**Hand-guided holding arm for a 3D exoscope, on a floor stand**

**Who needs it, and why**
- Ear surgeons and course teachers hold a 3D exoscope over a draped patient or table for hours.
- They want to take hold of the scope, place it with one hand and let go, and have it stay there.

**Use**
- Rated payload: 2 kg. Scopes from 1 kg up must float equally well.
- Reach from the stand's post to the optical axis: at least 850 mm at any working height.
- Height by hand: at least 400 mm, with the scope keeping its aim. Set-up height: a further 150 mm.
- Swing about the stand: at least 270°.
- Scope: turn at least 270°, tilt at least 20° each way from level.
- Hand force when freed: 15 N at most.

**Safety**
- The arm stays put when power fails. No single electrical fault may free it.
- It carries 80 N down and a 25 N sideways push at the scope mount without damage or dropping the scope.
- No tipping under a horizontal push of 15% of its weight, up to 1.5 m above the floor.
- No finger traps (IEC 60601-1).

**Limits**
- Stand within a 1,000 mm square; 60 kg at most; rolls and parks.
- 24 V from an external medical supply; 57 W at most.
- Wiped daily with disinfectant.

**Must fit**
- Scope shaft 16 mm in diameter, with a clamping seat 20 mm long. The optical axis is 152 mm ahead of the seat's middle. The scope's own cables hang free.

**Volume and maker**
- 120 a year.
- We are a medical equipment maker with machining, welding and assembly. Suppliers cover castings, sheet metal, moulding, extrusion, grinding, springs, printing, coating and electronics.

## Design

**What the hand may feel, and what must hold**

Two demands pull against each other: 15 N at most in the hand, yet no movement after letting go. At full stretch the scope mount is about 0.83 m from the post, so a 25 N side push puts 21 N m on the first joint. Friction that held this would cost the surgeon the same 25 N. The joints therefore need brakes that open on demand and close without current.

For height I could stack two lifting links, but each would need its own balance and levelling. One lifting link of 421 mm between pivots, working from 31° below level to 39° above, gives 421 × (0.635 + 0.509) = 481 mm. So the layout is a level swing link of 380 mm, a second vertical swing, then one lifting link. With the lifting link level, and the scope level too, the optical axis is about 970 mm from the post; at the top stop it is still about 875 mm.

**Floating 1 to 2 kg**

With 2 kg on it, the lifting link asks about 15 N m. A counterweight 150 mm behind the hub would weigh 15 / (9.81 × 0.15) = 10 kg. That takes the estimated 59.5 kg far over the 60 kg limit, and its tail would sweep the surgeon's space. I use a compression spring inside the link: 4.5 mm wire, 32 mm outside, 9.1 N/mm, pressed from 247 to 175 mm, so 72 × 9.1 = 655 N. Two short links tie its rod to a crosspiece above the hub. A screw moves the crosspiece between 15 and 27 mm from the axis, which gives roughly 10 to 19 N m near level and covers 1 to 2 kg.

The match isn't perfect over the travel. At 2 kg I work out an error of about 1 N m at the top, or 3 to 4 N at the scope. With friction I expect 3 to 7 N in the hand, provided the balance is greased.

The scope must not pitch with the link. Without levelling it would turn 70° over the lift, more than the wrist can correct. Two bars make a parallelogram with a 30 mm short side and keep the wrist carrier at one angle. Play there would show in the picture, so all its pivots are small ball bearings, and one bar is set on an eccentric stub to pull 40 N against the other.

**Brakes where they fit**

Permanent-magnet power-off brakes sit on the joint axes: 25 N m at the base, 15 N m at the elbow and two of 15 N m on the lift. The base needs 25 N × 0.87 m = 22 N m with the wrist tilted out. The elbow needs about 25 × 0.49 = 12 N m in the same push. For 80 N down, the lift sees 80 × 0.421 = 34 N m plus 7 from the link, less 15 from the spring: 26 against 30. With the balance at its 1 kg setting that becomes nearly 30, with no margin. The lift needs stronger brakes; with 3 W left, a type that opens ahead of the other two brakes and then holds on less current has to be worked out, and may be wider.

The coils take 18 + 3 × 12 = 54 W. The release button just above the scope has two contacts, one for the coils' supply and one for their drivers, and both must close. The power switch is also the stop.

A brake of this size is 76 mm across, as wide as the whole nose, so the wrist holds by friction. Disc springs press the rod's swivel on a PTFE-faced washer with 450 N, for about 0.7 N m. Below it is a 22 mm steel ball between acetal cups; a knurled ring sets it from about 0.45 to 4 N m. A pin in a slot of the ball stops it spinning, so the wrist lead can't wind up. The rod is hardened stainless, 11 mm, with an 8 mm journal. A 25 N side push at the scope mount gives 25 × 224 mm = 5.6 N m at the journal, or 113 MPa.

**Joints and structure**

The 80 N load and the arm's own weight bring about 100 N m to the base joint. Two 7006 angular contact bearings 68 mm apart turn that into 1.5 kN each. The elbow has two 7005 bearings 36 mm apart. Ground inner and outer spacers let the nut clamp the brake's hub hard without changing the bearing preload. An adjustable bronze pad adds drag to each swing.

Both links are built round 50.8 mm square drawn aluminium tube with a 3.18 mm wall, sawn and machined. In the swing link it slides over milled spigots on the bearing housings. The post is stainless tube ground to 38 mm; 100 N m bends it to about 28 MPa beside the slot that guides it. It slides 200 mm in the column, a slit collar clamps it, and a 130 N gas strut roughly balances the weight while the collar is open.

**Keeping it upright**

The foot is a steel cross, 25.4 mm thick and about 37 kg, with castors on an 800 mm square. With the castors trailing inward, the tipping edge is 374 mm from the post. Then 59.5 kg × 0.374 m less about 5 kg m of overhang leaves 17.3 kg m, which stands 113 N at 1.5 m. The standard's 15% is 88 N. A 700 mm square would save 4.4 kg of foot, but bring the edge in to 324 mm and stand only 84 N against 81. With 12 mm plate on the 800 mm square the total would be about 40 kg and stand 64 N against 58, too close on estimated weights, so the weight stays.

**Skin, fingers and cables**

At 120 a year I don't cut moulds for thirteen shapes of cover. They are printed in PA12 with walls of 2.2 to 2.4 mm, and painted. Most metal parts are milled, turned or cut from plate. Screws on wiped surfaces are stainless.

Under the lifting link a finger must have either room or no way in. The elbow's floor falls away at 26.5°, which leaves 25.5 mm at the bottom stop. Behind that, the block stands 3.5 mm under the link's drum. A bowl centred on the nose pivot closes the opening round the rod.

The supply plugs in under the base housing, which swings, so no internal cable crosses the first joint. The harness leaves the swing link through a grommet and lies in a slack loop round the elbow's neck. Clips on both sides take the pull. The wrist lead has its own plug in the nose, so the release switch can be changed alone.

**Building and servicing**

Foot, castors, column and post come first, then the base joint, swing beam and elbow housing. The upper arm is built on the bench. Its spring goes in slack and is wound up through the open end of the beam before the nose is fitted. The arm is then lowered into the elbow, wired and covered. The shells unscrew from below, and key holes reach the drag and balance screws with the covers on.

**Check against the brief**

- Payload 2 kg: met by balance and brakes; 1 to 2 kg ask about 11 to 15 N m, the spring gives 10 to 19 and the lift brakes hold 30. The wrist ring must be set tighter for it at full tilt.
- Reach: met, 875 mm at the worst height.
- Height: met, 481 mm by hand and 200 mm at the post.
- Swing: met, 300°.
- Scope turn and tilt: met, 320° and 23° on the shorter side, because the rod leans 7°.
- Scope fit: the lined jaws open to 17.5 mm for the 16 mm shaft. They are 20 mm long, just like the seat, so their drawing needs a minus tolerance before release. The scope's cables hang free.
- Hand force: to be tested; missed with a broken spring, at up to about 36 N, until the spring switch is worked out.
- Power failure and single electrical fault: the brakes close without current, and both contacts must close to free them; to be tested.
- 80 N and 25 N: missed on the lift, whose brakes have no margin at the 1 kg setting until they are stronger. The other brakes hold by their ratings, and that is to be tested. The wrist slips under a side push unless its ring is locked, and at full tilt 80 N down asks 4.4 N m, which can slip even a locked ball. With the ball tilted the swivel yields to a side push of about 15 N. It doesn't let go of the scope. Strength and the collar's grip are to be tested.
- Tipping: to be tested; by the sum it stands 113 N against 88.
- Finger traps: gaps set at the elbow; the nose is to be tested with a test finger.
- Footprint: met, about 975 mm square with the castor pedals turned out.
- Rolling and parking: met, by four castors with total locks.
- Wiping: paint, anodising and the covers' seams are to be tested with the disinfectant.
- Mass: not shown yet, 58.3 kg estimated without the scope and 59.5 kg with one of 1.2 kg. With one of 2 kg it is 60.3 kg, a miss if the limit includes the scope, which the buyer has to say. That leaves little or nothing for the stronger lift brakes, so it is to be weighed with them in, and the foot made lighter, as far as tipping allows, if it is over.
- Power: met with the lift brakes as drawn, 54 W in the coils within the 57 W allowed; open with the stronger ones.

Two risks remain with the user. A new scope needs the balance reset before the button is pressed, so a label on the near hub cap gives the screw's clockwise turns from the crosspiece's lower stop for each weight. I work out about 2 turns for 1 kg, 5.5 for 1.5 kg and 9 for 2 kg; each arm's own turns are found with weights before its label is printed. If the spring breaks, the brakes still hold 2 kg, but pressing the button puts up to about 36 N in the hand. A switch at the spring, in series with one of the button's contacts, must keep the brakes closed when its force drops; the trip force has to be worked out.

Still missing from the model below:
- Stronger lift brakes and spring switch: no release without them.

design.py (build123d, millimetres) builds the pieces and their assembly, and ends with product, the parts list, where each made piece names the folder of its shop programs. Its other words: bodies: what moves as one, the first standing still; joins: how the copies of a body hold; joints: a tree, each at 0 in the pose drawn; stops: copies that meet at the end of a range; loops: pins that close a linkage; couples: gears, screws, belts and cables; springs: their two ends; cables: drawn only; order: each copy with the way it comes from, and how far; show: about six seconds of the product at work; beside: lies by the product; carries: the load of its use; yearly: how many are made in a year; spec: the ratings, loads, sizes and flows of such a product; drives: what moves each axis; tools: tool points with their payload. Part 1 of 5:

FILE: design.py
"""Hand-guided, spring-balanced holding arm for a 3D exoscope, on a floor stand."""
import math
from bisect import bisect
from collections import namedtuple
from functools import cache
from itertools import accumulate

from build123d import *


# ---------------------------------------------------------------- axes and pose
SWING_Z = 1170  # floor to the swing link's centre line
SWING_L, HUB_UP, UPPER_L = 380, 140, 420  # A1 to A2, swing link to hub, hub to nose
NOSE_DROP, SHORT_SIDE = 30, 30  # nose pivot under the link's centre line, and the parallelogram's short side
BALL_DOWN, STEM_L = 151, 91  # nose pivot to ball, ball to the scope's axis
YAW, TILT, RAKE, SCOPE_TILT = -12, 8.5, 7, 5  # pose: swing link, upper link, wrist rod, scope
HEIGHT_RANGE, SWING_RANGE, LIFT_RANGE = (-180, 20), 150, 35  # the lift runs so far up and down from the pose
SWIVEL_RANGE, BALL_RANGE = 160, 30  # the scope rolls all round in its clamp
LEVEL_L = math.hypot(UPPER_L, NOSE_DROP)
SAG = math.degrees(math.atan2(NOSE_DROP, UPPER_L))  # the parallelogram's long side against the link's centre line
MID_LIFT, DIP = TILT - SAG, LIFT_RANGE - TILT  # the long side's slope where the short sides stand square to it, and the link's fall at its lowest

# ---------------------------------------------------------------- stand
CASTOR_AT, CASTOR_H, WHEEL_D, CASTOR_TRAIL = 400, 100, 75, 26  # with the arm out it stands a push of 15% of its weight (IEC 60601-1)
FOOT_T, FOOT_TIP, FOOT_WAIST, FLANGE_D, FLANGE_T, FLANGE_PCD = 25.4, 30, 66, 140, 9.53, 110
FOOT_TOP = CASTOR_H + FOOT_T
COLUMN_D, COLUMN_WALL, COLUMN_FROM, COLUMN_TO = 60.3, 3.9, 128, 746  # drawn tube
POST_D, POST_TUBE, POST_WALL, POST_FROM = 38, 38.1, 6.35, 490  # ground from 1.5 inch tube
HEAD_L, HEAD_LIP, HEAD_SCREW_Z, HEAD_SCREW_ANGLES = 45, 2, 722, (55, 125)
COLLAR_H, COLLAR_SLIT, COLLAR_PCD, COLLAR_ANGLES, PINCH_AT = 11, 1.6, 45.2, (-20, -67, -113, -160), 23.5
GUIDE_Z, GUIDE_W, GUIDE_RING_H, GLIDE_H = 545, 6.2, 20, 22  # guide screw, its slot in the post, its ring in the column, and the post's glide
STRUT_PIN_Z, STRUT_D, STRUT_L, STRUT_EYE, STRUT_ROD_D, STRUT_ROD_L, STRUT_FOOT = 615, 19, 255, 20, 8, 230, 16  # the gas strut that carries the post while the collar is open

# ---------------------------------------------------------------- beams, swivels and brakes, all
BEAM, BEAM_WALL, BEAM_R = 50.8, 3.18, 3.2  # 2 inch square tube, cold drawn to an inside of 44.44 +-0.1
PLUG, PLUG_CORNER = 22.1, 1.5  # half of what slides into it, and the chamfer that clears its inside corners
BEAM_FROM, SPIGOT_TO, FORK_FROM, FORK_W = 39, 80, 47, 24  # from a swivel's axis
BEAM_SCREWS = [(x, z) for x in (53, 71) for z in (-12, 12)]
Swivel = namedtuple("Swivel", "bore outside width ring lower upper lip_d stop_r drag_z pad_r cap_d cap_pcd")
A1 = Swivel(30, 55, 13, 38, -59, 9, 47.5, 33, -26, 17.5, 74, 64)  # two sealed 7006, back to back, 68 apart
A2 = Swivel(25, 47, 12, 32, -3, 33, 41, 25.5, 19, 15, 68, 57)  # two sealed 7005, back to back, 36 apart
LIP, PILOT, STOP_PIN, GROOVE_W, GROOVE_DEEP, SPINDLE_BORE = 5, 1.5, 5, 5.3, 3.5, 14
BEARING_CAP_T, SHIM, SLIP = 7, 0.5, 0.01  # shims are chosen in steps of 0.05; the bearings slide on by hand and are clamped
# A brake is screwed on by a flange inside its poles, clear of the coil and the friction face. key, to DIN 6885: wide, high, long, sunk
Brake = namedtuple("Brake", "outside poles height disc pilot pcd shaft hub shim key watts torque")
BASE_BRAKE = Brake(94, 60, 20, 4.5, 45, 52, A1.bore, 41, 37, (8, 7, 22, 4), 18, 25)
ARM_BRAKE = Brake(76, 46, 14, 3.3, 30, 38, 17, 26, 21, (5, 5, 16, 3), 12, 15)  # one at the elbow, two on the lift
VOLTS, AIR_GAP, BRAKE_FLANGE, BRAKE_PILOT, HUB_BACK, WEB_WINDOW = 24, 0.2, 4, 1, 0.5, 24  # the hub starts HUB_BACK behind the flange
BASE_NUT_H, ELBOW_STUB, ELBOW_STUB_BORE, ELBOW_NUT_H = 7, 15, 6, 6.5
BASE_R, BASE_FLAT, ELBOW_R, NECK_TOP = 38, 36, 33, 29  # the two bearing housings
SOCKET_D, SOCKET_FROM, SOCKET_FLOOR, SOCKET_SCREWS_Z, BASE_SPINDLE_TO = 46, -156, -96, (-146, -118), 36
STOP_PLATE_Z, STOP_PLATE_T, STOP_PLATE_W, STOP_PLATE_R, STOP_SCREW_X, STOP_FORK_D, BASE_PIN, BASE_PIN_DEEP = 29.6, 6.35, 16, 35.5, 10.25, 27, 6, 14
ELBOW_BORE_FROM, NECK_FROM, NECK_TO, NECK_PCD, NECK_PILOT, NECK_RECESS = 2, 50.5, 57.5, 46, 24, 4.5
NECK_ANGLES, NECK_MOUTH, NECK_MOUTH_FROM = (105, 150, 210, 255), 20, 53.5  # the neck's screws, and the bore's mouth in which the braid turns aside
STEM_SEAT, STEM_IN, STEM_OUT, STEM_TAPPED, PAD_D, PAD_L, DISCS_L = 16, 12, 5, -5.5, 8.3, 9.5, 4  # drag plunger

# ---------------------------------------------------------------- base housing and swing link
WALL, SEAM, KEY_HOLE, LAP, LAP_T = 2.2, 0.3, 6.5, 6, 1.4  # the key holes lie over the drag screws, and the lap under the crown's seam
HOUSE_BACK, HOUSE_SEAM, HOUSE_FRONT, HOUSE_W, HOUSE_FROM, HOUSE_TO = -54, 19, 65, 100, -166, 50
BACK_R, FRONT_R = 28, 14
ROOT_BLEND, BARREL_BLEND, NOSE_BLEND = 6, 15, 5  # where the links run into the housing, the barrel and the nose
FLOOR_FROM, FLOOR_T, SOCKET_X, SWITCH_X = -165, 7.94, 49, -37
SPINE_T, SPINE_W, SPINE_TO, SPINE_LEG, SPINE_WINDOW = 6.35, 74, -34, 14, (58, 54)  # the base brake reaches into its window
BOARD_W, BOARD_H, BOARD_R, BOARD_T, BOARD_Z, BOARD_GAP, BOARD_HOLES = 60, 72, 2, 1.6, -94, 5, (23.5, 31.5)
BOARD_PLUGS = {"J1": (-7.5, -1), "J2": (7.5, -1), "J3": (-14.5, 1), "J4": (14.5, 1), "J5": (0, 1)}  # across, and lower or upper edge
LAMP_AT = (22, -20)
BLANK_X, BLANK_Z, BLANK_D, BLANK_HEAD = -25, -100, 6, (8, 1.2)  # blanking plug in the housing's near side
SWING_BAND, SWING_WAIST, BARREL_R, BARREL_H, BAND_W, BAND_T = 189, 40, 42.5, 43, 19, 0.46
# rows: x, half width, height, fullness
ROOT_ABOVE = [(HOUSE_SEAM + SEAM, HOUSE_W / 2, 50, 3.5), (45, 49.6, 48.5, 3.1), (80, 46, 46.5, 2.5), (125, 42.4, 43.6, 2.15), (165, 40.3, 40.6, 2), (179, 40, 40, 2), (SWING_BAND - SEAM, 40, 40, 2)]
ROOT_BELOW = [(44, 49.4, 60, 2.6), (60, 48.4, 55, 2.5), (70, 47.2, 48.5, 2.35), (82, 45.8, 45.5, 2.2), (125, 42.4, 43, 2.1), (165, 40.3, 40.5, 2), (179, 40, 40, 2), (SWING_BAND - SEAM, 40, 40, 2)]
SWING_END = [(SWING_BAND, SWING_WAIST), (285, SWING_WAIST), (335, 41.2), (SWING_L, 41.8)]  # x, radius
ROOT_BOSSES, END_BOSSES, ROOT_FIXING, END_FIXING = (80, 155), (228, 298, 349), 120, 255
BOSS_Y, BOSS_R, BOSS_SEAT, RIB = 30.5, 4.7, 7, 2.4
VENTS_X, VENT_Z, GROMMET_X, GROMMET_SLEEVE, WAY_D = (220, 231, 242), -14, 277, 7, 20
PINHOLES_X, PINHOLE_Z, PINHOLE_D = (235, 256), 3, 1.6
WAY_IN, WAY_OUT = 60, 288  # cable holes under the swing beam; the harness's plug passes them before their slit grommets go in

# ---------------------------------------------------------------- strain relief
HARNESS_D, LEAD_D = 5.5, 4
Clip = namedtuple("Clip", "bore wall wide reach")  # a rubber-lined P-clip squeezes its cable by a tenth; reach: from the cable to the screw
HARNESS_CLIP, LEAD_CLIP = Clip(5, 1.5, 9, 9), Clip(3.6, 1.2, 6, 7)
BEAM_CLIP_X, CHEEK_CLIP_Z, DRIVER_HOLE = 243, -67.5, 8  # the harness is clipped on each side of the elbow
CHEEK_LEAD, CHEEK_LEAD_SLOPE, NOSE_LEAD = (26, -43), 35, (307, 8, -30.4)  # the wrist lead is clipped behind the far cover and behind its boot

# ---------------------------------------------------------------- elbow
HUB_R, NECK_HALF, COVER_FROM, COVER_EDGE = 46, 31.5, -82, 6
COVER_Y, COVER_FOOT_Y, COVER_KNEE, APRON_TO = 64, 45, -42, 26  # the cheeks' depth, and the wall that closes the elbow's rear
CAP_R, RING_CORD, LEDGE_R, LEDGE_T, CAP_T, LUG_ANGLES, CAP_TURN, CAP_LUG, LUG_W, CAP_PLAY = 35.7, 2.5, 33, 1.5, 2.4, (90, 210, 330), 30, 1.2, 8, 0.3
RING_SQUEEZE, PRY_W = 0.11, 7  # of the cap's seal, and the notch for a fingernail under the cap
CHEEK_Y, CHEEK_T, CHEEK_LIP, COVER_SCREW_Z = 28.5, 9.5, 1.5, -45
FINGER_GAP, GUARD_GAP = 25.5, 3.5  # the gaps under the upper link stay over 25 or under 4 all through the lift (IEC 60601-1, trapping zones)
BLOCK_BACK, BLOCK_FRONT, THROAT_R, BOND_BAY = -28.5, 22, 7, (-20, -2, 12)  # the bay beside the tongue: from, to, out
CHEEK_SCREWS, CHEEK_DOWELS = [(-14, -75.5), (-7, -63), (-23, -54)], [(-23, -76), (-6, -53)]  # x, z
TONGUE_T, TONGUE_HALF, TONGUE_FROM, TONGUE_TO, TONGUE_SCREWS_X, TONGUE_DOWEL_X = 12.7, 15, -64, 37, (-22, -7), -14.5
TONGUE_KNEE, WEB_T, WEB_TO, WEB_SLOT = (-38, -20), 6.35, -26, (21, 7.5)  # the tongue's crank, and its thin web in a slot of the shell that takes no finger
LEVER, LEVER_RANGE, CROSS_D, NUT_WINDOW = 18.5, (15, 27), 10, (18, 14, 5)  # the spring's lever: as set for 1.3 kg, and its range for 1 to 2.5 kg
BUFFER_AT, BUFFER_D, TAIL_HALF, TAIL_L, REAR_R = 30, 10, 5, 35, 22
BUFFER_ANGLE = LIFT_RANGE + math.degrees(math.asin((BUFFER_D / 2 + TAIL_HALF) / BUFFER_AT))
TRUNNION_FLANGE, TRUNNION_T, TRUNNION_PILOT, TRUNNION_PCD, LIFT_BEARING = 37, 5, 20, 29, (17, 30, 7, 21.2)
JUNCTION_Z, HARNESS_X, LEAD_OUT, CROSSING = -58, 9, (43, -34), (-21, -43)  # the connector behind the far cover, the harness's notch, the wrist lead's slot (y, z), and the near brake's lead's hole (x, z)

# ---------------------------------------------------------------- upper link
UPPER_BAND, UPPER_WAIST, DRUM_R, FLAT_Y, FLAT_FROM, FLAT_TO, SIDE_HOLE_R = 214, 38, 43, 27.8, 64, 96, 36.5
UPPER_ROOT = [(0, 40.5), (150, 40.5), (200, UPPER_WAIST), (UPPER_BAND - SEAM, UPPER_WAIST)]  # x, radius
BELLY, BELLY_TO = 37.5, 76  # the flat under the link, over the elbow's throat
NOSE_R, NOSE_BOTTOM, NOSE_HOLE, NOSE_REACH, ROD_NOTCH, NOSE_VENT_Z = 37.5, -52, 48, 25.5, 20, -35
NOSE_ABOVE = [(UPPER_BAND, 38, 38, 2), (255, 38, 38, 2), (330, 37.6, 39.3, 2.1), (400, 37.5, 40, 2.3), (UPPER_L + NOSE_R, 37.5, 39.5, 2.5)]
NOSE_BELOW = [(UPPER_BAND, UPPER_WAIST), (255, UPPER_WAIST), (330, 37.4), (UPPER_L, 37)]
HUB_BOSSES, NOSE_BOSSES, HUB_FIXING, NOSE_FIXING = (126, 194), (250, 343), 138, 274
HOOD, STRAP_X, STRAP_W, BOOT_X, BOOT_SLOPE = (152, 196, 50, 16), 107, 19, 343, 28  # hood: from, to, depth, width
BOOT_D, BOOT_TIP, BOOT_TAPER = 9, 5.6, (4, 28)
BOOT_BORE, BOOT_HOLE, BOOT_GROOVE, BOOT_FLANGE = 3.7, 7, (-11, -8), 1.5  # the boot grips the lead, and its groove sits in a bulkhead of the shell
UPPER_BEAM_TO, TOP_OPEN_TO, BAR_SLOT_TO, TONGUE_SLOT = 378, 95, 235, (40, 16)
BAR_Y, BAR_T, BAR_W, BAR_EYE = 18, 3.04, 8, 8  # levelling bars
Bearing = namedtuple("Bearing", "bore outside width ring race play")  # ring: the shoulder that may bear on the inner ring; race: where its two parts meet, with the play that it is sold with
BAR_BEARING, NOSE_BEARING, NOSE_FLANGE = Bearing(6, 12, 4, 8, 9, 0.01), Bearing(8, 16, 5, 10, 12, 0.01), (18, 1.1)  # MR126 and F688: every inner ring is clamped
LIGHT_PRESS = 0.01  # of the F688's outer rings, which their flanges locate
BOND_GAP = 0.02  # the MR126 have no flange, and are bonded into the bars' eyes with retaining compound and its activator
ECCENTRIC, STUB_SPIGOT, STUB_COLLAR, STUB_FLATS, PIN_THREAD_L, RING_STEP = 0.25, (8, 4.5), 11, 10, 4, 0.5
LINK_L, LINK_Y, LINK_W, LINK_EYE = 72, 6.7, 10, 8  # spring links
CLIP_D, CLIP_GROOVE, LINK_CLIP_Y = 5, 0.75, 9.9  # DIN 6799 5
SEAT_FROM, SEAT_T, SEAT_W, SEAT_BORE, INNER_SCREW_Y = 103, 14, 34, 19, 9
CLEVIS_D, CLEVIS_HEAD, CLEVIS_TO, SLEEVE_D, SLEEVE_FLANGE, SLEEVE_L, CAP_SPIGOT, SPRING_CAP_T, SHIM_T = 14, 14, 125, 21.8, 3, 80, 55, 10, 1
SPRING_WIRE, SPRING_OD, SPRING_COILS, SPRING_FREE, SPRING_L = 4.5, 32, 22, 247, 175  # 9.1 N/mm
SPRING_FROM = SEAT_FROM + SEAT_T + SLEEVE_FLANGE + SHIM_T
SPRING_CAP_D = 43.4
YOKE_FROM, YOKE_W, YOKE_SCREWS_X, EAR_R, EAR_OVER, EAR_UNDER = 352, 35, (359, 371), 10.5, 6.5, 3.5
EAR_SLOPE = TILT + LIFT_RANGE - RAKE  # the ears dip into the dome over its rim
COUPLER_X, COUPLER_Y, COUPLER_Z, COUPLER_D, COUPLER_L = 253, 9.5, -29.5, 6.5, 40  # the wrist lead's plug and socket, slim enough for the hood and the boot's hole

# ---------------------------------------------------------------- wrist and scope
CARRIER_HALF, CARRIER_BACK, CARRIER_FROM, CARRIER_TO, CARRIER_W, HORN_R, HORN_GAP = 14, 18.5, -16, 8, 23, 7, 15
NOSE_BEARING_Y = CARRIER_W / 2 + RING_STEP
EAR_GAP = 2 * (NOSE_BEARING_Y + NOSE_FLANGE[1])
PIVOT_BUSH, NOSE_THREAD_L, NOSE_HEAD = (8, 10, 4.5, 15, 1), 7, (13, 3, 10)  # bush: bore, outside, length, flange; head: across, high, flats
LINING, SWIVEL_WASHER_T, SWIVEL_SPRINGS_L = (16, 24, 1.5), 1.6, 5.1  # 450 N on this PTFE lining keep the rod from rocking, with a drag of 0.7 N m; the rated load asks 0.2
SWIVEL_STOP_D, SWIVEL_STOP_R, DOME_GROOVE_W, DOME_GROOVE_DEEP = 4, 14.5, 4.3, 3
ROD_SEAT, ROD_D, ROD_JOURNAL, ROD_CLIP_Z, ROD_END = 11, 10.97, 7.96, 23.1, -131
DOME_R, DOME_FROM, DOME_GAP, DOME_COLLAR = 30, -34, 0.7, (12.6, 16.5)  # the collar's diameters at its tip and its root
DOME_RIM, DOME_BAND, DOME_BORE, DOME_FLOOR_D, DOME_PIN_Z, DOME_PIN_L = -4.2, 4, 54, 45, -24, 26
BALL_D, CUP_D, CUP_FROM, CUP_SEAT, CUP_TO = 22, 26, 3, 5.5, 6.5  # the lower cup stands 1.5 off the ball's pin
BALL_PIN_D, BALL_PIN_L, BALL_PIN_TIP, BALL_SLOT_W, BALL_SLOT_FLOOR = 3, 8, 8.7, 3.175, 6.4  # this pin in the ball's slot lets it tilt and lean, but not spin
FITTING_TO, FITTING_STEP, FITTING_D, FITTING_NECK, FITTING_FROM, FITTING_PINS_Z = 37, 16, 32.6, 16, -5, (24.5, 32)  # from the ball's centre
LOCK_D, LOCK_FROM, LOCK_TO, LOCK_THREAD, LOCK_KNURL = 45, -9, 9.5, 36, 0.3
LOCK_SCREW_Z, THREAD_TO = 6.3, 4  # the ring's screw runs above the housing's thread, so that the ring backs off by 0.8 and can't come off
NECK_D, GRIP_D, GRIP_FROM, GRIP_TO, STEM_END, SWITCH_FLAT, SWITCH_SCREWS_Z = 9, 12, -62, -28, -79.5, 5, (-56, -34)
SHAFT_D, LINER_T, LINER_ANGLE = 16, 1.5, 90
JAW_L, JAW_FRONT, JAW_GAP, JAW_H, JAW_BOSS_D, JAW_BOSS_TO, THUMB_Z = 20, -9, 5.5, 15, 16, 23.5, 19
JAW_SCREW_Y, JAW_HEEL, JAW_BACK, JAW_PIN_L, STEM_PIN_Z = 18, 23, 32, 16, 18
CAMERA = [(-140, 19, 16, -25), (-119, 21, 21, -26), (-81, 22, 25.5, -26), (-46, 22, 24, -26)]  # x, half width, top, bottom
SCOPE_CONE = [(-46, 21, 22, -25), (-40, 16, 17, -20), (-32, 11.5, 12, -14), (-23, 9, 9, -10), (-13, 8.1, 8.1, -8.1)]
HEAD_FROM, HEAD_TO, HEAD_W, HEAD_TOP, HEAD_BOTTOM, LENS_X, SCOPE_RING_X = 100, 181, 42, 12, -42, 152, 160
HEAD_REAR_W, HEAD_STEP, HEAD_SEAM_Z, HEAD_SEAM = 36, (121, 128), -4, 0.6

# ---------------------------------------------------------------- frames of the links, in the pose
SWING = Pos(0, 0, SWING_Z) * Rot(0, 0, YAW)
BARREL = SWING * Pos(SWING_L, 0, 0)
POST = Pos(0, 0, SWING_Z)
NECK = Pos(BARREL.position)
ELBOW = NECK * Pos(0, 0, HUB_UP)
UPPER = ELBOW * Rot(0, -TILT, 0)
NOSE = Pos((UPPER * Pos(UPPER_L, 0, -NOSE_DROP)).position)
BARS = ELBOW * Rot(0, -MID_LIFT, 0) * Pos(0, 0, SHORT_SIDE)
BAR_ENDS = BARS * Pos(LEVEL_L, 0, 0)
WRIST = NOSE * Rot(0, -RAKE, 0)
FITTING = WRIST * Pos(0, 0, -BALL_DOWN)
STEM = Pos(FITTING.position) * Rot(0, -SCOPE_TILT, 0)
SCOPE = STEM * Pos(0, 0, -STEM_L)


def sin(degrees):
    return math.sin(math.radians(degrees))


def cos(degrees):
    return math.cos(math.radians(degrees))


def clevis_x(lever, tilt):
    """How far from the hub the spring rod's pin stands."""
    return lever * sin(tilt) + math.sqrt(LINK_L**2 - (lever * cos(tilt)) ** 2)


CLEVIS_X = clevis_x(LEVER, TILT)
CLEVIS = UPPER * Pos(CLEVIS_X, 0, 0)
LINKS = ELBOW * Pos(0, 0, LEVER) * Rot(0, math.degrees(math.asin(LEVER * cos(TILT) / LINK_L)) - TILT, 0)

# ---------------------------------------------------------------- holes
X, Y, Z = Vector(1, 0, 0), Vector(0, 1, 0), Vector(0, 0, 1)
SIDES = (-1, 1)
PITCH = {2.5: 0.45, 3: 0.5, 4: 0.7, 5: 0.8, 6: 1, 8: 1.25, 10: 1.5, 12: 1.75}
CLEAR = {2.5: 2.9, 3: 3.4, 4: 4.5, 5: 5.5, 6: 6.6, 8: 9}
Drilled = namedtuple("Drilled", "kind at along d depth through pitch sink recess", defaults=(True, 0, 0, None))


def drilled(at, along, d, depth, through=True):
    return Drilled("drill", Vector(at), Vector(along), d, depth, through)


def clearance(at, along, m, depth, recess=None):
    """For a screw; recess: the counterbore's diameter and depth."""
    return Drilled("drill", Vector(at), Vector(along), CLEAR[m], depth, recess=recess)


def countersunk(at, along, m, depth):
    return Drilled("drill", Vector(at), Vector(along), CLEAR[m], depth, sink=round(2.24 * m, 2))


def tapped(at, along, m, depth, through=False, pitch=0):
    """A blind one is drilled three pitches deeper than its thread."""
    return Drilled("tap", Vector(at), Vector(along), m, depth, through, pitch or PITCH[m])


def reamed(at, along, d, depth, through=True, lead_in=0.3):
    """H7, with a lead-in; bored above 25."""
    return Drilled("ream", Vector(at), Vector(along), d, depth, through, sink=d + 2 * lead_in if lead_in else 0)


def pressed(at, along, d, depth, through=True, lead_in=0.3):
    """Reamed under size, for a dowel or a bearing that is pressed in."""
    return reamed(at, along, round(d - 0.03, 2), depth, through, lead_in)


def ray(degrees):
    return Vector(cos(degrees), sin(degrees), 0)


def circle_of(pcd, count, z=0, first=0):
    return [ray(first + 360 * k / count) * pcd / 2 + Z * z for k in range(count)]


def facing(at, way, x=None):
    """A place at a point, with its z pointing that way."""
    return Plane(origin=at, x_dir=x, z_dir=way).location


def head_on(hole):
    """Where the head of a screw bears in this hole."""
    return facing(hole.at + hole.along * (hole.recess[1] if hole.recess else 0), -hole.along)


def clip_r(clip):
    return clip.bore / 2 + clip.wall


def clip_seat(place, clip):
    """The middle of the hole in a P-clip's tab, on the clip's flat side."""
    return (place * Pos(clip.reach, 0, -clip_r(clip))).position


def drill(holes):
    """Takes these holes out of the piece that is being built."""
    cutters = []
    for h in holes:
        mouth, steps = Plane(origin=h.at, z_dir=h.along), [(h.d, h.depth + 0.5 * h.through)]
        if not h.through and (h.kind == "tap" or h.kind == "ream" and 6 < h.d <= 25):  # the drill goes deeper
            steps.append((round(h.d - h.pitch, 1), h.depth + 3 * h.pitch) if h.pitch else (h.d - 0.2, h.depth + 1))
        cutters += [Solid.make_cylinder(d / 2, depth, mouth) for d, depth in steps + [h.recess] * bool(h.recess)]
        if h.sink:
            cutters.append(Solid.make_cone(h.sink / 2, h.d / 2 - 0.2, (h.sink - h.d) / 2 + 0.2, mouth))
    add(cutters, mode=Mode.SUBTRACT)


# ---------------------------------------------------------------- sketches
Arc = namedtuple("Arc", "d z radius")


def chamfered(corners):
    """The points round a half section, each with the radius on which it is reached. A corner is (diameter, z); a third number chamfers it, and an Arc arrives on a curve."""
    spots = [Vector(c[0] / 2, c[1]) for c in corners]
    run = []
    for k, c in enumerate(corners):
        if len(c) == 3 and not isinstance(c, Arc):
            run += [(spots[k] + (spots[n] - spots[k]).normalized() * c[2], 0) for n in (k - 1, (k + 1) % len(spots))]
        else:
            run.append((spots[k], c.radius if isinstance(c, Arc) else 0))
    return run


def turned(corners):
    """The half section of a round piece."""
    run = chamfered(corners)
    with BuildSketch(Plane.XZ) as half:
        with BuildLine():
            for (a, _), (b, radius) in zip(run[-1:] + run, run):
                RadiusArc(a, b, radius) if radius else Line(a, b)
        make_face()
    return half.sketch


def outline(corners, plane=Plane.XY):
    """A polygon; a third number rounds that corner."""
    with BuildSketch(plane) as shape:
        with BuildLine():
            Polyline([c[:2] for c in corners], close=True)
        make_face()
        for x, y, radius in (c for c in corners if len(c) == 3):
            fillet(shape.vertices().sort_by_distance((x, y, 0))[0], radius)
    return shape.sketch


def both_sides(corners):
    """An outline's right half and its mirror image."""
    return [*corners, *((-c[0], *c[1:]) for c in reversed(corners))]


def block(x, y, z, mode=Mode.ADD):
    """A box between two values of each of x, y and z."""
    add(Solid.make_box(abs(x[1] - x[0]), abs(y[1] - y[0]), abs(z[1] - z[0]), Plane(origin=(min(x), min(y), min(z)))), mode=mode)


def rod(at, way, d, length, mode=Mode.ADD):
    add(Solid.make_cylinder(d / 2, length, Plane(origin=at, z_dir=way)), mode=mode)


def ring_section(bore, outside, z0, z1, edge=0.4):
    return [(bore, z0, edge), (outside, z0, edge), (outside, z1, edge), (bore, z1, edge)]


def hub_length(brake):
    return HUB_BACK + brake.height + AIR_GAP + brake.disc


def key_seat(brake):
    """From a brake's flange to the middle of its key."""
    return brake.key[2] / 2 - HUB_BACK + 0.3


def arc_slot(radius, middle, angle, wide, z):
    """A curved slot about Z, with so many degrees between the centres of its ends."""
    with BuildSketch(Plane.XY.offset(z)) as slot:
        with BuildLine(mode=Mode.PRIVATE) as path:
            CenterArc((0, 0), radius, middle - angle / 2, angle)
        SlotArc(path.edges()[0], wide)
    return slot.sketch


def keyway(brake, z, mode=Mode.SUBTRACT):
    """The seat of a brake's parallel key, on the shaft's +x side."""
    wide, _, long, sunk = brake.key
    with BuildSketch(Plane.YZ.offset(brake.shaft / 2 - sunk)) as seat:
        with Locations((0, z)):
            SlotOverall(long, wide, rotation=90)
    extrude(seat.sketch, amount=sunk + 1, mode=mode)


# ---------------------------------------------------------------- lofted shells
def half_section(x, half, high, power, base):
    """An arch across X that stands on z = base: power 2 is an ellipse, 3.5 a well rounded square."""
    turns = [k * math.pi / 400 for k in range(401)]
    fine = [Vector(x, half * math.copysign(abs(math.cos(t)) ** (2 / power), math.cos(t)), base + (high - base) * abs(math.sin(t)) ** (2 / power) * (0 < k < 400)) for k, t in enumerate(turns)]
    run = [0, *accumulate((b - a).length for a, b in zip(fine, fine[1:]))]
    spots = [(bisect(run, s := run[-1] * k / 12) - 1, s) for k in range(1, 12)]
    points = [fine[0], *(fine[i] + (fine[i + 1] - fine[i]) * ((s - run[i]) / (run[i + 1] - run[i])) for i, s in spots), fine[-1]]
    ways = [Z * math.copysign(run[-1] / 12, way * high) for way in (1, -1)]
    return Wire([Edge.make_spline(points, ways, parameters=list(range(13)), scale=False), Edge.make_line(fine[-1], fine[0])])


def even(rows, count):
    """Rows at even steps, on curves that pass through the given ones and never overshoot them."""
    steps = [math.hypot(b[0] - a[0], max(abs(b[1] - a[1]), abs(b[2] - a[2]))) for a, b in zip(rows, rows[1:])]
    rates = [[(v - u) / h for u, v in zip(a, b)] for a, b, h in zip(rows, rows[1:], steps)]
    slopes = [rates[0], *([2 * p * q / (p + q) if p * q > 0 else 0 for p, q in zip(a, b)] for a, b in zip(rates, rates[1:])), rates[-1]]
    out = []
    for i in range(count):
        s, k = i * sum(steps) / (count - 1), 0
        while k < len(steps) - 1 and s > steps[k]:
            s, k = s - steps[k], k + 1
        t, h = s / steps[k], steps[k]
        out.append([(1 + 2 * t) * (1 - t) ** 2 * a + t * (1 - t) ** 2 * h * p + t * t * (3 - 2 * t) * b + t * t * (t - 1) * h * q for a, b, p, q in zip(rows[k], rows[k + 1], slopes[k], slopes[k + 1])])
    return out


def arched(rows, side, inset=0.0, nose=0):
    """The half of a link above (1) or below (-1) its seam, lofted through rows. With an inset: the room inside, which runs past the open ends. nose: the radius in plan that closes its far end."""
    rows = [(x, half - inset, high - inset, power) for x, half, high, power in rows]
    past = bool(inset)
    rows[0] = (rows[0][0] - past, *rows[0][1:])
    x, half, high, power = rows.pop()
    if nose:
        rows += [(x - nose + (nose - inset) * math.sqrt(1 - f * f), half * f, high * (1 - (1 - f) ** 3), power) for f in (1, 0.97, 0.9, 0.8, 0.7, 0.6, 0.5, 0.4, 0.3, 0.2, 0.12)]
    else:
        rows.append((x + past, half, high, power))
    return Solid.make_loft([half_section(x, half, side * high, power, -side * 0.5 * past) for x, half, high, power in even(rows, 40 if nose else 20)])


def round_link(rows, inset=0.0, closed=False):
    """The half section of a round link along X through (x, radius). With an inset: the room inside, which runs past the open ends."""
    spots = [(x, radius - inset) for x, radius in rows]
    ends = rows[0][0] - bool(inset), rows[-1][0] + bool(inset) * (not closed)
    spots = [(ends[0], spots[0][1]), *((*s, 400) for s in spots[1:-1]), (ends[1], spots[-1][1])]
    return outline([(ends[0], 0), *spots, (ends[1], 0)])


def creases(body):
    """The edges in which two round bodies run into each other."""
    return body.edges().filter_by(GeomType.BSPLINE)


# ================================================================ covers: PA12, printed and painted white
def house_plan(inset=0.0):
    """The base housing from above."""
    half = HOUSE_W / 2 - inset
    return [(HOUSE_BACK + inset, -half, BACK_R - inset), (HOUSE_FRONT - inset, -half, FRONT_R - inset), (HOUSE_FRONT - inset, half, FRONT_R - inset), (HOUSE_BACK + inset, half, BACK_R - inset)]


@cache
def house_body(inset, top):
    with BuildPart() as house:
        extrude(outline(house_plan(inset), Plane.XY.offset(HOUSE_FROM - bool(inset))), amount=top - HOUSE_FROM + bool(inset))
    return house.part


@cache
def back_body(inset):
    """The housing behind its seam, with the rounded crown."""
    with BuildPart() as back:
        block((HOUSE_BACK + inset, HOUSE_SEAM + bool(inset)), (inset - HOUSE_W / 2, HOUSE_W / 2 - inset), (HOUSE_FROM - bool(inset), HOUSE_TO - inset))
        open_edges = back.faces().sort_by(Axis.X)[-1].edges() + back.faces().sort_by(Axis.Z)[0].edges()
        fillet([e for e in back.edges() if e not in open_edges], BACK_R - inset)
    return back.part


FLOOR_MID = FLOOR_FROM + FLOOR_T / 2
BACK_CORNERS = [(Vector(HOUSE_BACK + BACK_R, s * (HOUSE_W / 2 - BACK_R), FLOOR_MID), ray(180 - s * 45)) for s in SIDES]
COVER_FIXING = (9, -21)
BACK_COVER_HOLES = [countersunk(centre + out * BACK_R, -out, 3, WALL) for centre, out in BACK_CORNERS]
BACK_COVER_HOLES += [countersunk((COVER_FIXING[0], s * HOUSE_W / 2, COVER_FIXING[1]), Y * -s, 3, HOUSE_W / 2 - BASE_FLAT) for s in SIDES]
FRONT_COVER_HOLES = [countersunk((33, s * HOUSE_W / 2, FLOOR_MID), Y * -s, 3, WALL) for s in SIDES]
BLANK_HOLE = drilled((BLANK_X, -HOUSE_W / 2, BLANK_Z), Y, BLANK_D, WALL)


def make_back_cover():
    with BuildPart() as cover:
        add(back_body(0))
        add(back_body(WALL), mode=Mode.SUBTRACT)
        for s in SIDES:  # pads that bear on the bearing housing's flats
            rod((COVER_FIXING[0], s * BASE_FLAT, COVER_FIXING[1]), Y * s, 10, HOUSE_W / 2 - BASE_FLAT - 1)
        drill([*BACK_COVER_HOLES, drilled((HOUSE_BACK, 0, A1.drag_z), X, KEY_HOLE, WALL), BLANK_HOLE])
    return cover.part


def shell_fittings(side, skin, bosses, fixing):
    """Screw bosses, the ribs that saddle the beam and, below, the post that is screwed to the beam; all cut to the skin."""
    with BuildPart() as fittings:
        for x in bosses:
            if abs(x - SWING_L) > BARREL_R or bosses is not END_BOSSES:
                block((x - RIB / 2, x + RIB / 2), (-50, 50), (side * 2, side * 65))
            for s in SIDES:
                with BuildSketch():
                    with Locations((x, s * (BOSS_Y + 10))):
                        SlotCenterToCenter(20, 2 * BOSS_R, rotation=90)
                extrude(amount=side * 60)
        block((0, UPPER_BEAM_TO if bosses is not END_BOSSES else SWING_L - BEAM_FROM), (-BEAM / 2 - 0.2, BEAM / 2 + 0.2), (-BEAM / 2 - 0.1, BEAM / 2 + 0.1), Mode.SUBTRACT)
        if side < 0:
            rod((fixing, 0, -BEAM / 2), -Z, 2 * BOSS_R, 30)
        add(skin, mode=Mode.INTERSECT)
    return fittings.part


def shell_screws(bosses):
    return [clearance((x, s * BOSS_Y, -60), Z, 3, 60, (6.2, 60 - BOSS_SEAT)) for x in bosses for s in SIDES]


def shell_inserts(bosses):
    return [drilled((x, s * BOSS_Y, 0), Z, 4, 7.5, False) for x in bosses for s in SIDES]


def shell_fixing(x):
    return clearance((x, 0, -60), Z, 3, 60 - BEAM / 2, (6.2, 57 - BEAM / 2))


def finish_shell(side, skin, bosses, fixing):
    """Parts the shell that is being built at its seam, and gives it its bosses and holes."""
    block((-100, 600), (-100, 100), (side * SEAM / 2, -side * 200), Mode.SUBTRACT)
    add(shell_fittings(side, skin, bosses, fixing))
    drill(shell_inserts(bosses) if side > 0 else [*shell_screws(bosses), shell_fixing(fixing)])


def make_root_top():
    with BuildPart() as shell:
        add(arched(ROOT_ABOVE, 1))
        add(arched(ROOT_ABOVE, 1, WALL), mode=Mode.SUBTRACT)
        x, half, high, power = ROOT_ABOVE[0]
        for inset, start, mode in ((WALL / 2, x, Mode.ADD), (WALL + SEAM, x - LAP, Mode.ADD), (WALL + SEAM + LAP_T, x - LAP, Mode.SUBTRACT)):  # the lap leads cleaning fluid off to the sides
            extrude(Face(half_section(start, half - inset, high - inset, power, 0)), amount=x + 3 - start, dir=X, mode=mode)
        finish_shell(1, arched(ROOT_ABOVE, 1, WALL / 2), ROOT_BOSSES, None)
    return shell.part


def root_body(inset):
    with BuildPart() as body:
        add(house_body(inset, int(bool(inset))))
        add(arched(ROOT_BELOW, -1, inset))
        fillet([e for e in creases(body) if e.center().X < HOUSE_FRONT + 1 and e.center().Z < -1], ROOT_BLEND + inset)
    return body.part


def make_root_bottom():
    """The housing's front, flowing into the underside of the swing link."""
    with BuildPart() as shell:
        add(root_body(0))
        add(root_body(WALL), mode=Mode.SUBTRACT)
        block((-100, HOUSE_SEAM + SEAM), (-100, 100), (-200, 10), Mode.SUBTRACT)
        finish_shell(-1, arched(ROOT_BELOW, -1, WALL / 2), ROOT_BOSSES, ROOT_FIXING)
        drill([*FRONT_COVER_HOLES, drilled((HOUSE_FRONT, LAMP_AT[0], BOARD_Z + LAMP_AT[1]), -X, 2.5, WALL)])
    return shell.part


@cache
def swing_end_body(inset):
    with BuildPart() as body:
        with Locations((SWING_L, 0, 0)):
            Cylinder(BARREL_R - inset, 2 * (BARREL_H - inset))
        fillet(body.edges().filter_by(GeomType.CIRCLE), 4.5 - inset)
        revolve(round_link(SWING_END, inset, closed=True), Axis.X)
        fillet(creases(body), BARREL_BLEND + inset)
    return body.part


GROMMET_Z = SWING_WAIST + 0.5


def end_top(side):
    """The top of the swing link's end is parted along its crest, so that each half comes off sideways from under the elbow."""
    with BuildPart() as shell:
        add(swing_end_body(0))
        rod((SWING_L, 0, 0), Z, 2 * ELBOW_R + 5, BARREL_H + 1.5)  # lip against cleaning fluid
        add(swing_end_body(WALL), mode=Mode.SUBTRACT)
        rod((GROMMET_X, 0, GROMMET_Z - 3.5), Z, 16, 3.5)
        finish_shell(1, swing_end_body(WALL / 2), END_BOSSES, None)
        rod((SWING_L, 0, 30), Z, 2 * ELBOW_R + 1, 20, Mode.SUBTRACT)
        rod((GROMMET_X, 0, 30), Z, 9.5, 20, Mode.SUBTRACT)
        block((0, 2 * SWING_L), (side * SEAM / 2, -side * 100), (-10, 100), Mode.SUBTRACT)
        if side > 0:
            drill([drilled((SWING_L, BARREL_R, A2.drag_z), -Y, KEY_HOLE, WALL)])
        else:
            drill([drilled((x, -SWING_WAIST, PINHOLE_Z), Y, PINHOLE_D, WALL) for x in PINHOLES_X])
    return shell.part


def make_end_near():
    return end_top(-1)


def make_end_far():
    return end_top(1)


def make_end_bottom():
    with BuildPart() as shell:
        add(swing_end_body(0))
        add(swing_end_body(WALL), mode=Mode.SUBTRACT)
        for x in VENTS_X:
            rod((x, -SWING_WAIST, VENT_Z), Y, 3, 7, Mode.SUBTRACT)
        finish_shell(-1, swing_end_body(WALL / 2), END_BOSSES, END_FIXING)
        block((END_BOSSES[1] - RIB, END_BOSSES[1] + RIB), (-9, 9), (-BEAM / 2, -35), Mode.SUBTRACT)  # way of the elbow brake's lead
    return shell.part


@cache
def hub_body(inset):
    """The upper link's rear: a drum between the cheeks, with flats that run out into the round."""
    flat, out = FLAT_Y - inset, UPPER_ROOT[0][1] + 0.5 - inset
    with BuildPart() as body:
        revolve(round_link(UPPER_ROOT, inset), Axis.X)
        extrude(outline([(-5, inset - BELLY), (BELLY_TO, inset - BELLY, 40), (FLAT_TO, -out), (FLAT_TO, -60), (-5, -60)], Plane.XZ), amount=60, both=True, mode=Mode.SUBTRACT)
        Cylinder(DRUM_R - inset, 2 * out, rotation=(90, 0, 0))
        for s in SIDES:
            extrude(outline([(-60, s * flat), (FLAT_FROM, s * flat, 40), (FLAT_TO, s * out), (FLAT_TO, s * 60), (-60, s * 60)]), amount=60, both=True, mode=Mode.SUBTRACT)
    return body.part


def make_hub_top():
    with BuildPart() as shell:
        add(hub_body(0))
        add(hub_body(WALL), mode=Mode.SUBTRACT)
        Cylinder(SIDE_HOLE_R, 100, rotation=(90, 0, 0), mode=Mode.SUBTRACT)
        finish_shell(1, hub_body(WALL / 2), HUB_BOSSES, None)
        with BuildSketch(Plane.YZ.offset(15)):  # room for the levelling bars
            Circle(UPPER_ROOT[0][1] - 1.4)
            Rectangle(2 * BAR_Y + 10, 2 * DRUM_R, align=(Align.CENTER, Align.MIN), mode=Mode.INTERSECT)
        extrude(amount=45, mode=Mode.SUBTRACT)
        for s in SIDES:  # they pass the first rib too
            block((HUB_BOSSES[0] - RIB, HUB_BOSSES[0] + RIB), (s * (BAR_Y - 2), s * (BAR_Y + 5)), (20, 28), Mode.SUBTRACT)
        rod((0, 0, 0), Vector(sin(TILT), 0, cos(TILT)), 6, 50, Mode.SUBTRACT)  # key hole over the balance screw
    return shell.part


def make_hub_bottom():
    start, end, depth, wide = HOOD
    with BuildPart() as shell:
        add(hub_body(0))
        with BuildPart() as hood:  # the wrist lead enters here
            extrude(outline([(start, -30), (start, -depth), (end - 10, -depth, 12), (end, -36), (end, -30)], Plane.XZ), amount=wide / 2, both=True)
            fillet([e for e in hood.edges() if abs(e.center().Y) > wide / 2 - 0.1 and e.center().Z < -37 and e.center().X > start + 1], 3)
        add(hub_body(WALL), mode=Mode.SUBTRACT)
        Cylinder(SIDE_HOLE_R, 100, rotation=(90, 0, 0), mode=Mode.SUBTRACT)
        block((-60, WEB_SLOT[0]), (-WEB_SLOT[1] / 2, WEB_SLOT[1] / 2), (0, -60), Mode.SUBTRACT)
        block((-60, 0), (-60, 60), (-27, 60), Mode.SUBTRACT)  # open behind, under the elbow's covers, so that it draws off forward
        finish_shell(-1, hub_body(WALL / 2), HUB_BOSSES, HUB_FIXING)
        extrude(outline([(start - 1, -40.5), (start - 1, WALL - depth), (end - 13, WALL - depth, 8), (end - 4, -35), (end + 2, -35), (end + 2, -25), (start + 8, -25), (start + 8, -40.5)], Plane.XZ), amount=wide / 2 - 3, both=True, mode=Mode.SUBTRACT)
    return shell.part


def make_nose_top():
    with BuildPart() as shell:
        add(arched(NOSE_ABOVE, 1, nose=NOSE_R))
        add(arched(NOSE_ABOVE, 1, WALL, NOSE_R), mode=Mode.SUBTRACT)
        finish_shell(1, arched(NOSE_ABOVE, 1, WALL / 2, NOSE_R), NOSE_BOSSES, None)
    return shell.part


@cache
def nose_body(inset):
    with BuildPart() as body:
        rod((UPPER_L, 0, NOSE_BOTTOM + inset), Z, 2 * (NOSE_R - inset), 100)
        fillet(body.edges().sort_by(Axis.Z)[0], 6 - inset)
        revolve(round_link(NOSE_BELOW, inset, closed=True), Axis.X)
        fillet(creases(body), NOSE_BLEND + inset)
    return body.part


BOOT = facing((BOOT_X, NOSE_LEAD[1], -36.5), (cos(BOOT_SLOPE), 0, -sin(BOOT_SLOPE)), Y)
NOSE_CLIP = facing(NOSE_LEAD, -Z, -Y)  # its loop hangs beside its boss
NOSE_CLIP_HOLE = drilled(clip_seat(NOSE_CLIP, LEAD_CLIP) - Z * LEAD_CLIP.wall, -Z, 4, 6.5, False)


def along_boot(d, start, end):
    return BOOT * Solid.make_cylinder(d / 2, end - start, Plane.XY.offset(start))


def make_nose_bottom():
    with BuildPart() as shell:
        add(nose_body(0))
        add(nose_body(WALL), mode=Mode.SUBTRACT)
        finish_shell(-1, nose_body(WALL / 2), NOSE_BOSSES, NOSE_FIXING)
        rod((UPPER_L, 0, NOSE_BOTTOM - 1), Z, NOSE_HOLE, 5, Mode.SUBTRACT)
        with Locations((UPPER_L, 0, -NOSE_DROP)):  # the dome turns in this seat
            Sphere(DOME_R + DOME_GAP, mode=Mode.SUBTRACT)
        rod((UPPER_L - NOSE_REACH + ROD_NOTCH / 2, 0, NOSE_BOTTOM - 1), Z, ROD_NOTCH, 5, Mode.SUBTRACT)  # for the rod, at the top of the lift
        rod((UPPER_L + NOSE_R + 1, 0, NOSE_VENT_Z), -X, 3.5, WALL + 2, Mode.SUBTRACT)  # vent
        with BuildPart():  # clip of the wrist lead's plug and socket
            clip_x = COUPLER_X + COUPLER_L - 10
            block((clip_x, clip_x + 6), (COUPLER_Y - COUPLER_D / 2 - 1.3, COUPLER_Y + COUPLER_D / 2 + 1.3), (COUPLER_Z + 2.6, -UPPER_WAIST))
            rod((clip_x, COUPLER_Y, COUPLER_Z), X, COUPLER_D + 0.05, 6, Mode.SUBTRACT)
            block((clip_x, clip_x + 6), (COUPLER_Y - COUPLER_D / 2 + 0.4, COUPLER_Y + COUPLER_D / 2 - 0.4), (COUPLER_Z, 0), Mode.SUBTRACT)
            add(nose_body(WALL / 2), mode=Mode.INTERSECT)
        block((NOSE_BOSSES[0] - RIB, NOSE_BOSSES[0] + RIB), (-3, 14), (-25, -33), Mode.SUBTRACT)  # way of the wrist lead
        with BuildPart():  # bosses of the lead's clip and of its boot
            rod(NOSE_CLIP_HOLE.at, -Z, 7.5, 12)
            add(along_boot(BOOT_D + 3.6, BOOT_GROOVE[0], 14))
            add(nose_body(WALL / 2), mode=Mode.INTERSECT)
        add([along_boot(BOOT_D + 0.4, BOOT_GROOVE[0] - BOOT_FLANGE - 0.5, BOOT_GROOVE[0]), along_boot(BOOT_HOLE, *BOOT_GROOVE), along_boot(BOOT_D + 0.2, BOOT_GROOVE[1], 16)], mode=Mode.SUBTRACT)
        drill([NOSE_CLIP_HOLE])
    return shell.part


FLANK = math.degrees(math.asin(HUB_R / math.hypot(NECK_HALF, COVER_FROM)) - math.atan2(NECK_HALF, -COVER_FROM))  # lean of the cheeks' straight edges


def teardrop(inset, bottom, plane):
    """A cheek's outline: round about the hub, narrowing to the neck."""
    radius = HUB_R - inset
    touch, foot = (radius * cos(FLANK), -radius * sin(FLANK)), ((radius + bottom * sin(FLANK)) / cos(FLANK), bottom)
    with BuildSketch(plane) as shape:
        with BuildLine():
            Polyline(touch, foot, (-foot[0], bottom), (-touch[0], touch[1]))
            ThreePointArc((-touch[0], touch[1]), (0, radius), touch)
        make_face()
    return shape.sketch


@cache
def pod_body(inset):
    """One half of the elbow housing, on the +y side."""
    bottom, face = COVER_FROM - bool(inset), COVER_Y - inset
    tuck = ((COVER_FROM - COVER_KNEE) ** 2 + (COVER_Y - COVER_FOOT_Y) ** 2) / (2 * (COVER_Y - COVER_FOOT_Y)) - inset
    foot = (face - tuck + math.sqrt(tuck**2 - (bottom - 1 - COVER_KNEE) ** 2), bottom - 1)
    start = -1 if inset else SEAM / 2
    with BuildPart() as pod:
        extrude(teardrop(inset, bottom, Plane.XZ.offset(-start)), amount=-COVER_Y - 5)
        with BuildSketch(Plane.YZ) as side:
            with BuildLine():
                Polyline(foot, (-5, foot[1]), (-5, 60), (face, 60), (face, COVER_KNEE))
                RadiusArc((face, COVER_KNEE), foot, tuck)
            make_face()
        extrude(amount=60, both=True, mode=Mode.INTERSECT)
        rim = [e for e in pod.edges() if e.center().Y > COVER_FOOT_Y - 5 and e.center().Z > bottom + 1 and abs(e.center().Z - COVER_KNEE) > 0.1]
        fillet(rim, COVER_EDGE - inset)
    return pod.part


def cover_holes():
    x = (HUB_R + COVER_SCREW_Z * sin(FLANK)) / cos(FLANK)
    return [countersunk((s * x, CHEEK_Y + CHEEK_T / 2, COVER_SCREW_Z), (-s * cos(FLANK), 0, sin(FLANK)), 3, WALL) for s in SIDES]


LEDGE_Y = COVER_Y - CAP_T - LEDGE_T
CAP_BORE_R = CAP_R + (1 - RING_SQUEEZE) * RING_CORD

def elbow_cover(front, cable_ways):
    """front: the side, -1 or 1 along X, on which the upper link leaves."""
    with BuildPart() as cover:
        add(pod_body(0))
        add(pod_body(WALL), mode=Mode.SUBTRACT)
        with BuildPart():  # the underside, outboard of the cheek
            block((-60, 60), (CHEEK_Y + CHEEK_T + 0.2, COVER_Y), (COVER_FROM, COVER_FROM + WALL))
            add(pod_body(WALL / 2), mode=Mode.INTERSECT)
        extrude(outline([(0, COVER_FROM - 1), (front * 60, COVER_FROM - 1), (front * 60, 60), (-front * 60, 60), (-front * 60, APRON_TO), (0, APRON_TO)], Plane.XZ), amount=CHEEK_Y, both=True, mode=Mode.SUBTRACT)  # the upper link swings here
        rod((0, LEDGE_Y, 0), Y, 2 * CAP_BORE_R + 4, LEDGE_T + 1)
        rod((0, LEDGE_Y + LEDGE_T, 0), Y, 2 * CAP_BORE_R, 5, Mode.SUBTRACT)
        with BuildSketch(Plane.XZ.offset(-LEDGE_Y)):  # bayonet of the cap
            Circle(LEDGE_R)
            for angle in LUG_ANGLES:
                with Locations(Rot(0, 0, angle + CAP_TURN) * Pos(LEDGE_R, 0)):
                    Rectangle(4.6, LUG_W + 2)
        extrude(amount=3, both=True, mode=Mode.SUBTRACT)
        with BuildSketch(Plane.XZ.offset(-LEDGE_Y)):  # stops of the cap's lugs
            for angle in LUG_ANGLES:
                with Locations(Rot(0, 0, angle) * Pos(LEDGE_R + 0.2, -LUG_W / 2 - CAP_PLAY)):
                    Rectangle(3, 3, align=(Align.MIN, Align.MAX))
        extrude(amount=CAP_PLAY + CAP_LUG)
        block((-PRY_W / 2, PRY_W / 2), (COVER_Y - 1, COVER_Y), (-CAP_R, -CAP_BORE_R - 2), Mode.SUBTRACT)
        for h in cover_holes():  # pads that bear on the cheek
            rod(h.at + h.along, h.along, 8, CHEEK_INSET - 1.05)
        drill(cover_holes())
        if cable_ways:  # open to the cover's edges, so that it comes off over the cables
            extrude(outline([(HARNESS_X + s * 4, z, *r) for s in SIDES for z, *r in [(COVER_FROM - 1,), (COVER_FROM + 13, 3.9)][::-s]], Plane.XZ.offset(-CHEEK_Y - CHEEK_T)), amount=-30, mode=Mode.SUBTRACT)
            with BuildSketch(Plane.YZ.offset(HUB_R / 2)):
                with Locations((LEAD_OUT[0] - 10, LEAD_OUT[1])):
                    SlotCenterToCenter(20, LEAD_D + 3)
            extrude(amount=HUB_R, mode=Mode.SUBTRACT)
    return cover.part


def make_near_cover():
    return elbow_cover(-1, False)


def make_far_cover():
    return elbow_cover(1, True)


def make_hub_cap():
    """z = 0 lies on the cover's ledge; three lugs turn in behind it."""
    back = -LEDGE_T - CAP_PLAY - CAP_LUG
    with BuildPart() as cap:
        revolve(turned([(0, 0), (2 * LEDGE_R - 4.6, 0), (2 * LEDGE_R - 4.6, back), (2 * LEDGE_R - 0.6, back), (2 * LEDGE_R - 0.6, 0), (2 * CAP_R, 0, 0.3), (2 * CAP_R, CAP_T, 0.3), (0, CAP_T)]), Axis.Z)
        with BuildSketch(Plane.XY.offset(back)):
            for angle in LUG_ANGLES:
                with Locations(Rot(0, 0, angle) * Pos(LEDGE_R, 0)):
                    Rectangle(3.2, LUG_W)
        extrude(amount=CAP_LUG)
    return cap.part


def rolled(radius, thickness, wide, angle):
    """A strip rolled about Y, from the bottom toward +x."""
    with BuildPart() as strip:
        revolve(outline([(-wide / 2, -radius), (wide / 2, -radius), (wide / 2, -radius - thickness), (-wide / 2, -radius - thickness)], Plane.YZ), Axis((0, 0, 0), -Y), angle)
    return strip.part


BAND_ANGLE, BAND_GRIP = 359, 20  # the bands are rolled so much further than they sit; they grip by their spring, and slide aside to free the shells


def make_swing_band():
    return rolled(SWING_WAIST, BAND_T, BAND_W, BAND_ANGLE)


def make_upper_band():
    return rolled(UPPER_WAIST, BAND_T, BAND_W, BAND_ANGLE)


# ================================================================ stand
FLANGE_BOLTS = circle_of(FLANGE_PCD, 6)
CASTORS = [Vector(a * CASTOR_AT, b * CASTOR_AT, 0) for a in SIDES for b in SIDES]
FOOT_HOLES = [tapped(p + Z * FOOT_T, -Z, 8, FOOT_T, True) for p in FLANGE_BOLTS] + [tapped(p + Z * FOOT_T, -Z, 12, FOOT_T, True) for p in CASTORS]
FOOT_HOLES += [clearance((0, 0, FOOT_T), -Z, 6, FOOT_T)]


def foot_plan():
    reach, corners = CASTOR_AT * math.sqrt(2) + FOOT_TIP, []
    for angle in range(45, 360, 90):
        corners += [(*tuple(ray(angle) * reach + ray(angle + s * 90) * FOOT_TIP)[:2], FOOT_TIP - 4) for s in SIDES]
        corners.append((*tuple(ray(angle + 45) * FOOT_WAIST)[:2], 130))
    return outline(corners)


def make_foot():
    with BuildPart() as foot:
        extrude(foot_plan(), amount=FOOT_T)
        drill(FOOT_HOLES)
    return foot.part


def make_column_flange():
    with BuildPart() as flange:
        with BuildSketch():
            Circle(FLANGE_D / 2)
            Circle(COLUMN_D / 2 + 0.15, mode=Mode.SUBTRACT)
            with Locations(*FLANGE_BOLTS):
                Circle(CLEAR[8] / 2, mode=Mode.SUBTRACT)
        extrude(amount=FLANGE_T)
    return flange.part


COLUMN_BORE = COLUMN_D - 2 * COLUMN_WALL
COLUMN_HOLES = [clearance(ray(a) * COLUMN_D / 2 + Z * HEAD_SCREW_Z, -ray(a), 5, COLUMN_WALL + 0.5) for a in HEAD_SCREW_ANGLES]
COLUMN_HOLES += [clearance((0, COLUMN_D / 2, GUIDE_Z), -Y, 6, COLUMN_WALL + 0.5)]


def make_column():
    with BuildPart() as column:
        revolve(turned([(COLUMN_BORE, COLUMN_FROM), (COLUMN_D, COLUMN_FROM), (COLUMN_D, COLUMN_TO), (COLUMN_BORE, COLUMN_TO)]), Axis.Z)
        drill(COLUMN_HOLES)
    return column.part


HEAD_D = COLUMN_BORE - 0.4
COLLAR_SCREWS = [ray(a) * COLLAR_PCD / 2 for a in COLLAR_ANGLES]
COLUMN_HEAD = [(POST_D + 0.1, -HEAD_L, 0.5), (HEAD_D, -HEAD_L, 1), (HEAD_D, 0), (COLUMN_D, 0), (COLUMN_D, HEAD_LIP, 0.3), (POST_D + 0.1, HEAD_LIP, 0.5)]
COLUMN_HEAD_HOLES = [tapped(p + Z * HEAD_LIP, -Z, 3, 7) for p in COLLAR_SCREWS]
COLUMN_HEAD_HOLES += [tapped(ray(a) * HEAD_D / 2 + Z * (HEAD_SCREW_Z - COLUMN_TO), -ray(a), 5, 7.5, True) for a in HEAD_SCREW_ANGLES]


def make_column_head():  # the post's upper guide
    with BuildPart() as head:
        revolve(turned(COLUMN_HEAD), Axis.Z)
        drill(COLUMN_HEAD_HOLES)
    return head.part


COLLAR = ring_section(POST_D + 0.04, COLUMN_D, 0, COLLAR_H, 0.5)
COLLAR_HOLES = [clearance(p + Z * COLLAR_H, -Z, 3, COLLAR_H) for p in COLLAR_SCREWS]
PINCH_HOLES = [clearance((23, PINCH_AT, COLLAR_H / 2), -X, 4, 23, (7.5, 9)), tapped((0, PINCH_AT, COLLAR_H / 2), -X, 4, 22, True)]


def make_collar():
    """Screwed to the column by its front half; the pinch screw at the back squeezes it on the post."""
    with BuildPart() as collar:
        revolve(turned(COLLAR), Axis.Z)
        block((-COLLAR_SLIT / 2, COLLAR_SLIT / 2), (0, COLUMN_D), (0, COLLAR_H), Mode.SUBTRACT)
        drill(COLLAR_HOLES + PINCH_HOLES)
    return collar.part


POST_TO = SWING_Z + SOCKET_FLOOR
POST_BORE = POST_TUBE - 2 * POST_WALL
GUIDE_SLOT = (GUIDE_Z - HEIGHT_RANGE[1] + 0.1, GUIDE_Z - HEIGHT_RANGE[0] - 0.1)
GLIDE_SCREW_Z = 10
POST_HOLES = [tapped((0, s * POST_D / 2, SWING_Z + z), Y * -s, 6, POST_WALL + 0.5, True) for s in SIDES for z in SOCKET_SCREWS_Z]
POST_HOLES += [tapped((s * POST_D / 2, 0, POST_FROM + GLIDE_SCREW_Z), X * -s, 4, POST_WALL + 0.5, True) for s in SIDES]
POST_HOLES += [pressed((POST_D / 2, 0, STRUT_PIN_Z), -X, 8, POST_D)]


def make_post():
    with BuildPart() as post:
        revolve(turned([(POST_BORE, POST_FROM), (POST_D, POST_FROM), (POST_D, POST_TO), (POST_BORE, POST_TO)]), Axis.Z)
        with BuildSketch(Plane.XZ):  # the guide screw in this slot clocks the post and ends its travel
            with Locations((0, sum(GUIDE_SLOT) / 2)):
                SlotCenterToCenter(GUIDE_SLOT[1] - GUIDE_SLOT[0], GUIDE_W, rotation=90)
        extrude(amount=-POST_D, mode=Mode.SUBTRACT)
        drill(POST_HOLES)
    return post.part


GLIDE = ring_section(POST_D + 0.2, HEAD_D, GLIDE_SCREW_Z - GLIDE_H / 2, GLIDE_SCREW_Z + GLIDE_H / 2, 1)
GLIDE_HOLES = [clearance((s * HEAD_D / 2, 0, GLIDE_SCREW_Z), X * -s, 4, 7.5, (8.5, 3.5)) for s in SIDES]


def make_glide():  # the post's lower guide
    with BuildPart() as glide:
        revolve(turned(GLIDE), Axis.Z)
        drill(GLIDE_HOLES)
    return glide.part


GUIDE_RING = ring_section(POST_D + 1, HEAD_D, -GUIDE_RING_H / 2, GUIDE_RING_H / 2, 1)
GUIDE_RING_HOLES = [tapped((0, HEAD_D / 2, 0), -Y, 6, 7.5, True)]


def make_guide_ring():  # takes the guide screw's thread, so that the screw is loaded in shear; the glide lifts it to its hole
    with BuildPart() as ring:
        revolve(turned(GUIDE_RING), Axis.Z)
        drill(GUIDE_RING_HOLES)
    return ring.part


# ================================================================ swivels A1 and A2
def housing_ends(swivel):
    return swivel.lower - PILOT, swivel.upper + swivel.width + LIP


def brake_face(swivel):
    """The underside of the bearing cap, on which the brake is screwed."""
    return housing_ends(swivel)[0] - BEARING_CAP_T


def stop_groove(radius, middle, swing, pin, wide, top):
    """The arc in which a stop pin runs, so many degrees each way."""
    return arc_slot(radius, middle, 2 * (swing - math.degrees((wide - pin) / 2 / radius)), wide, top)


def plunger_seat(swivel, out):
    return out * (swivel.pad_r + STEM_SEAT) + Z * swivel.drag_z
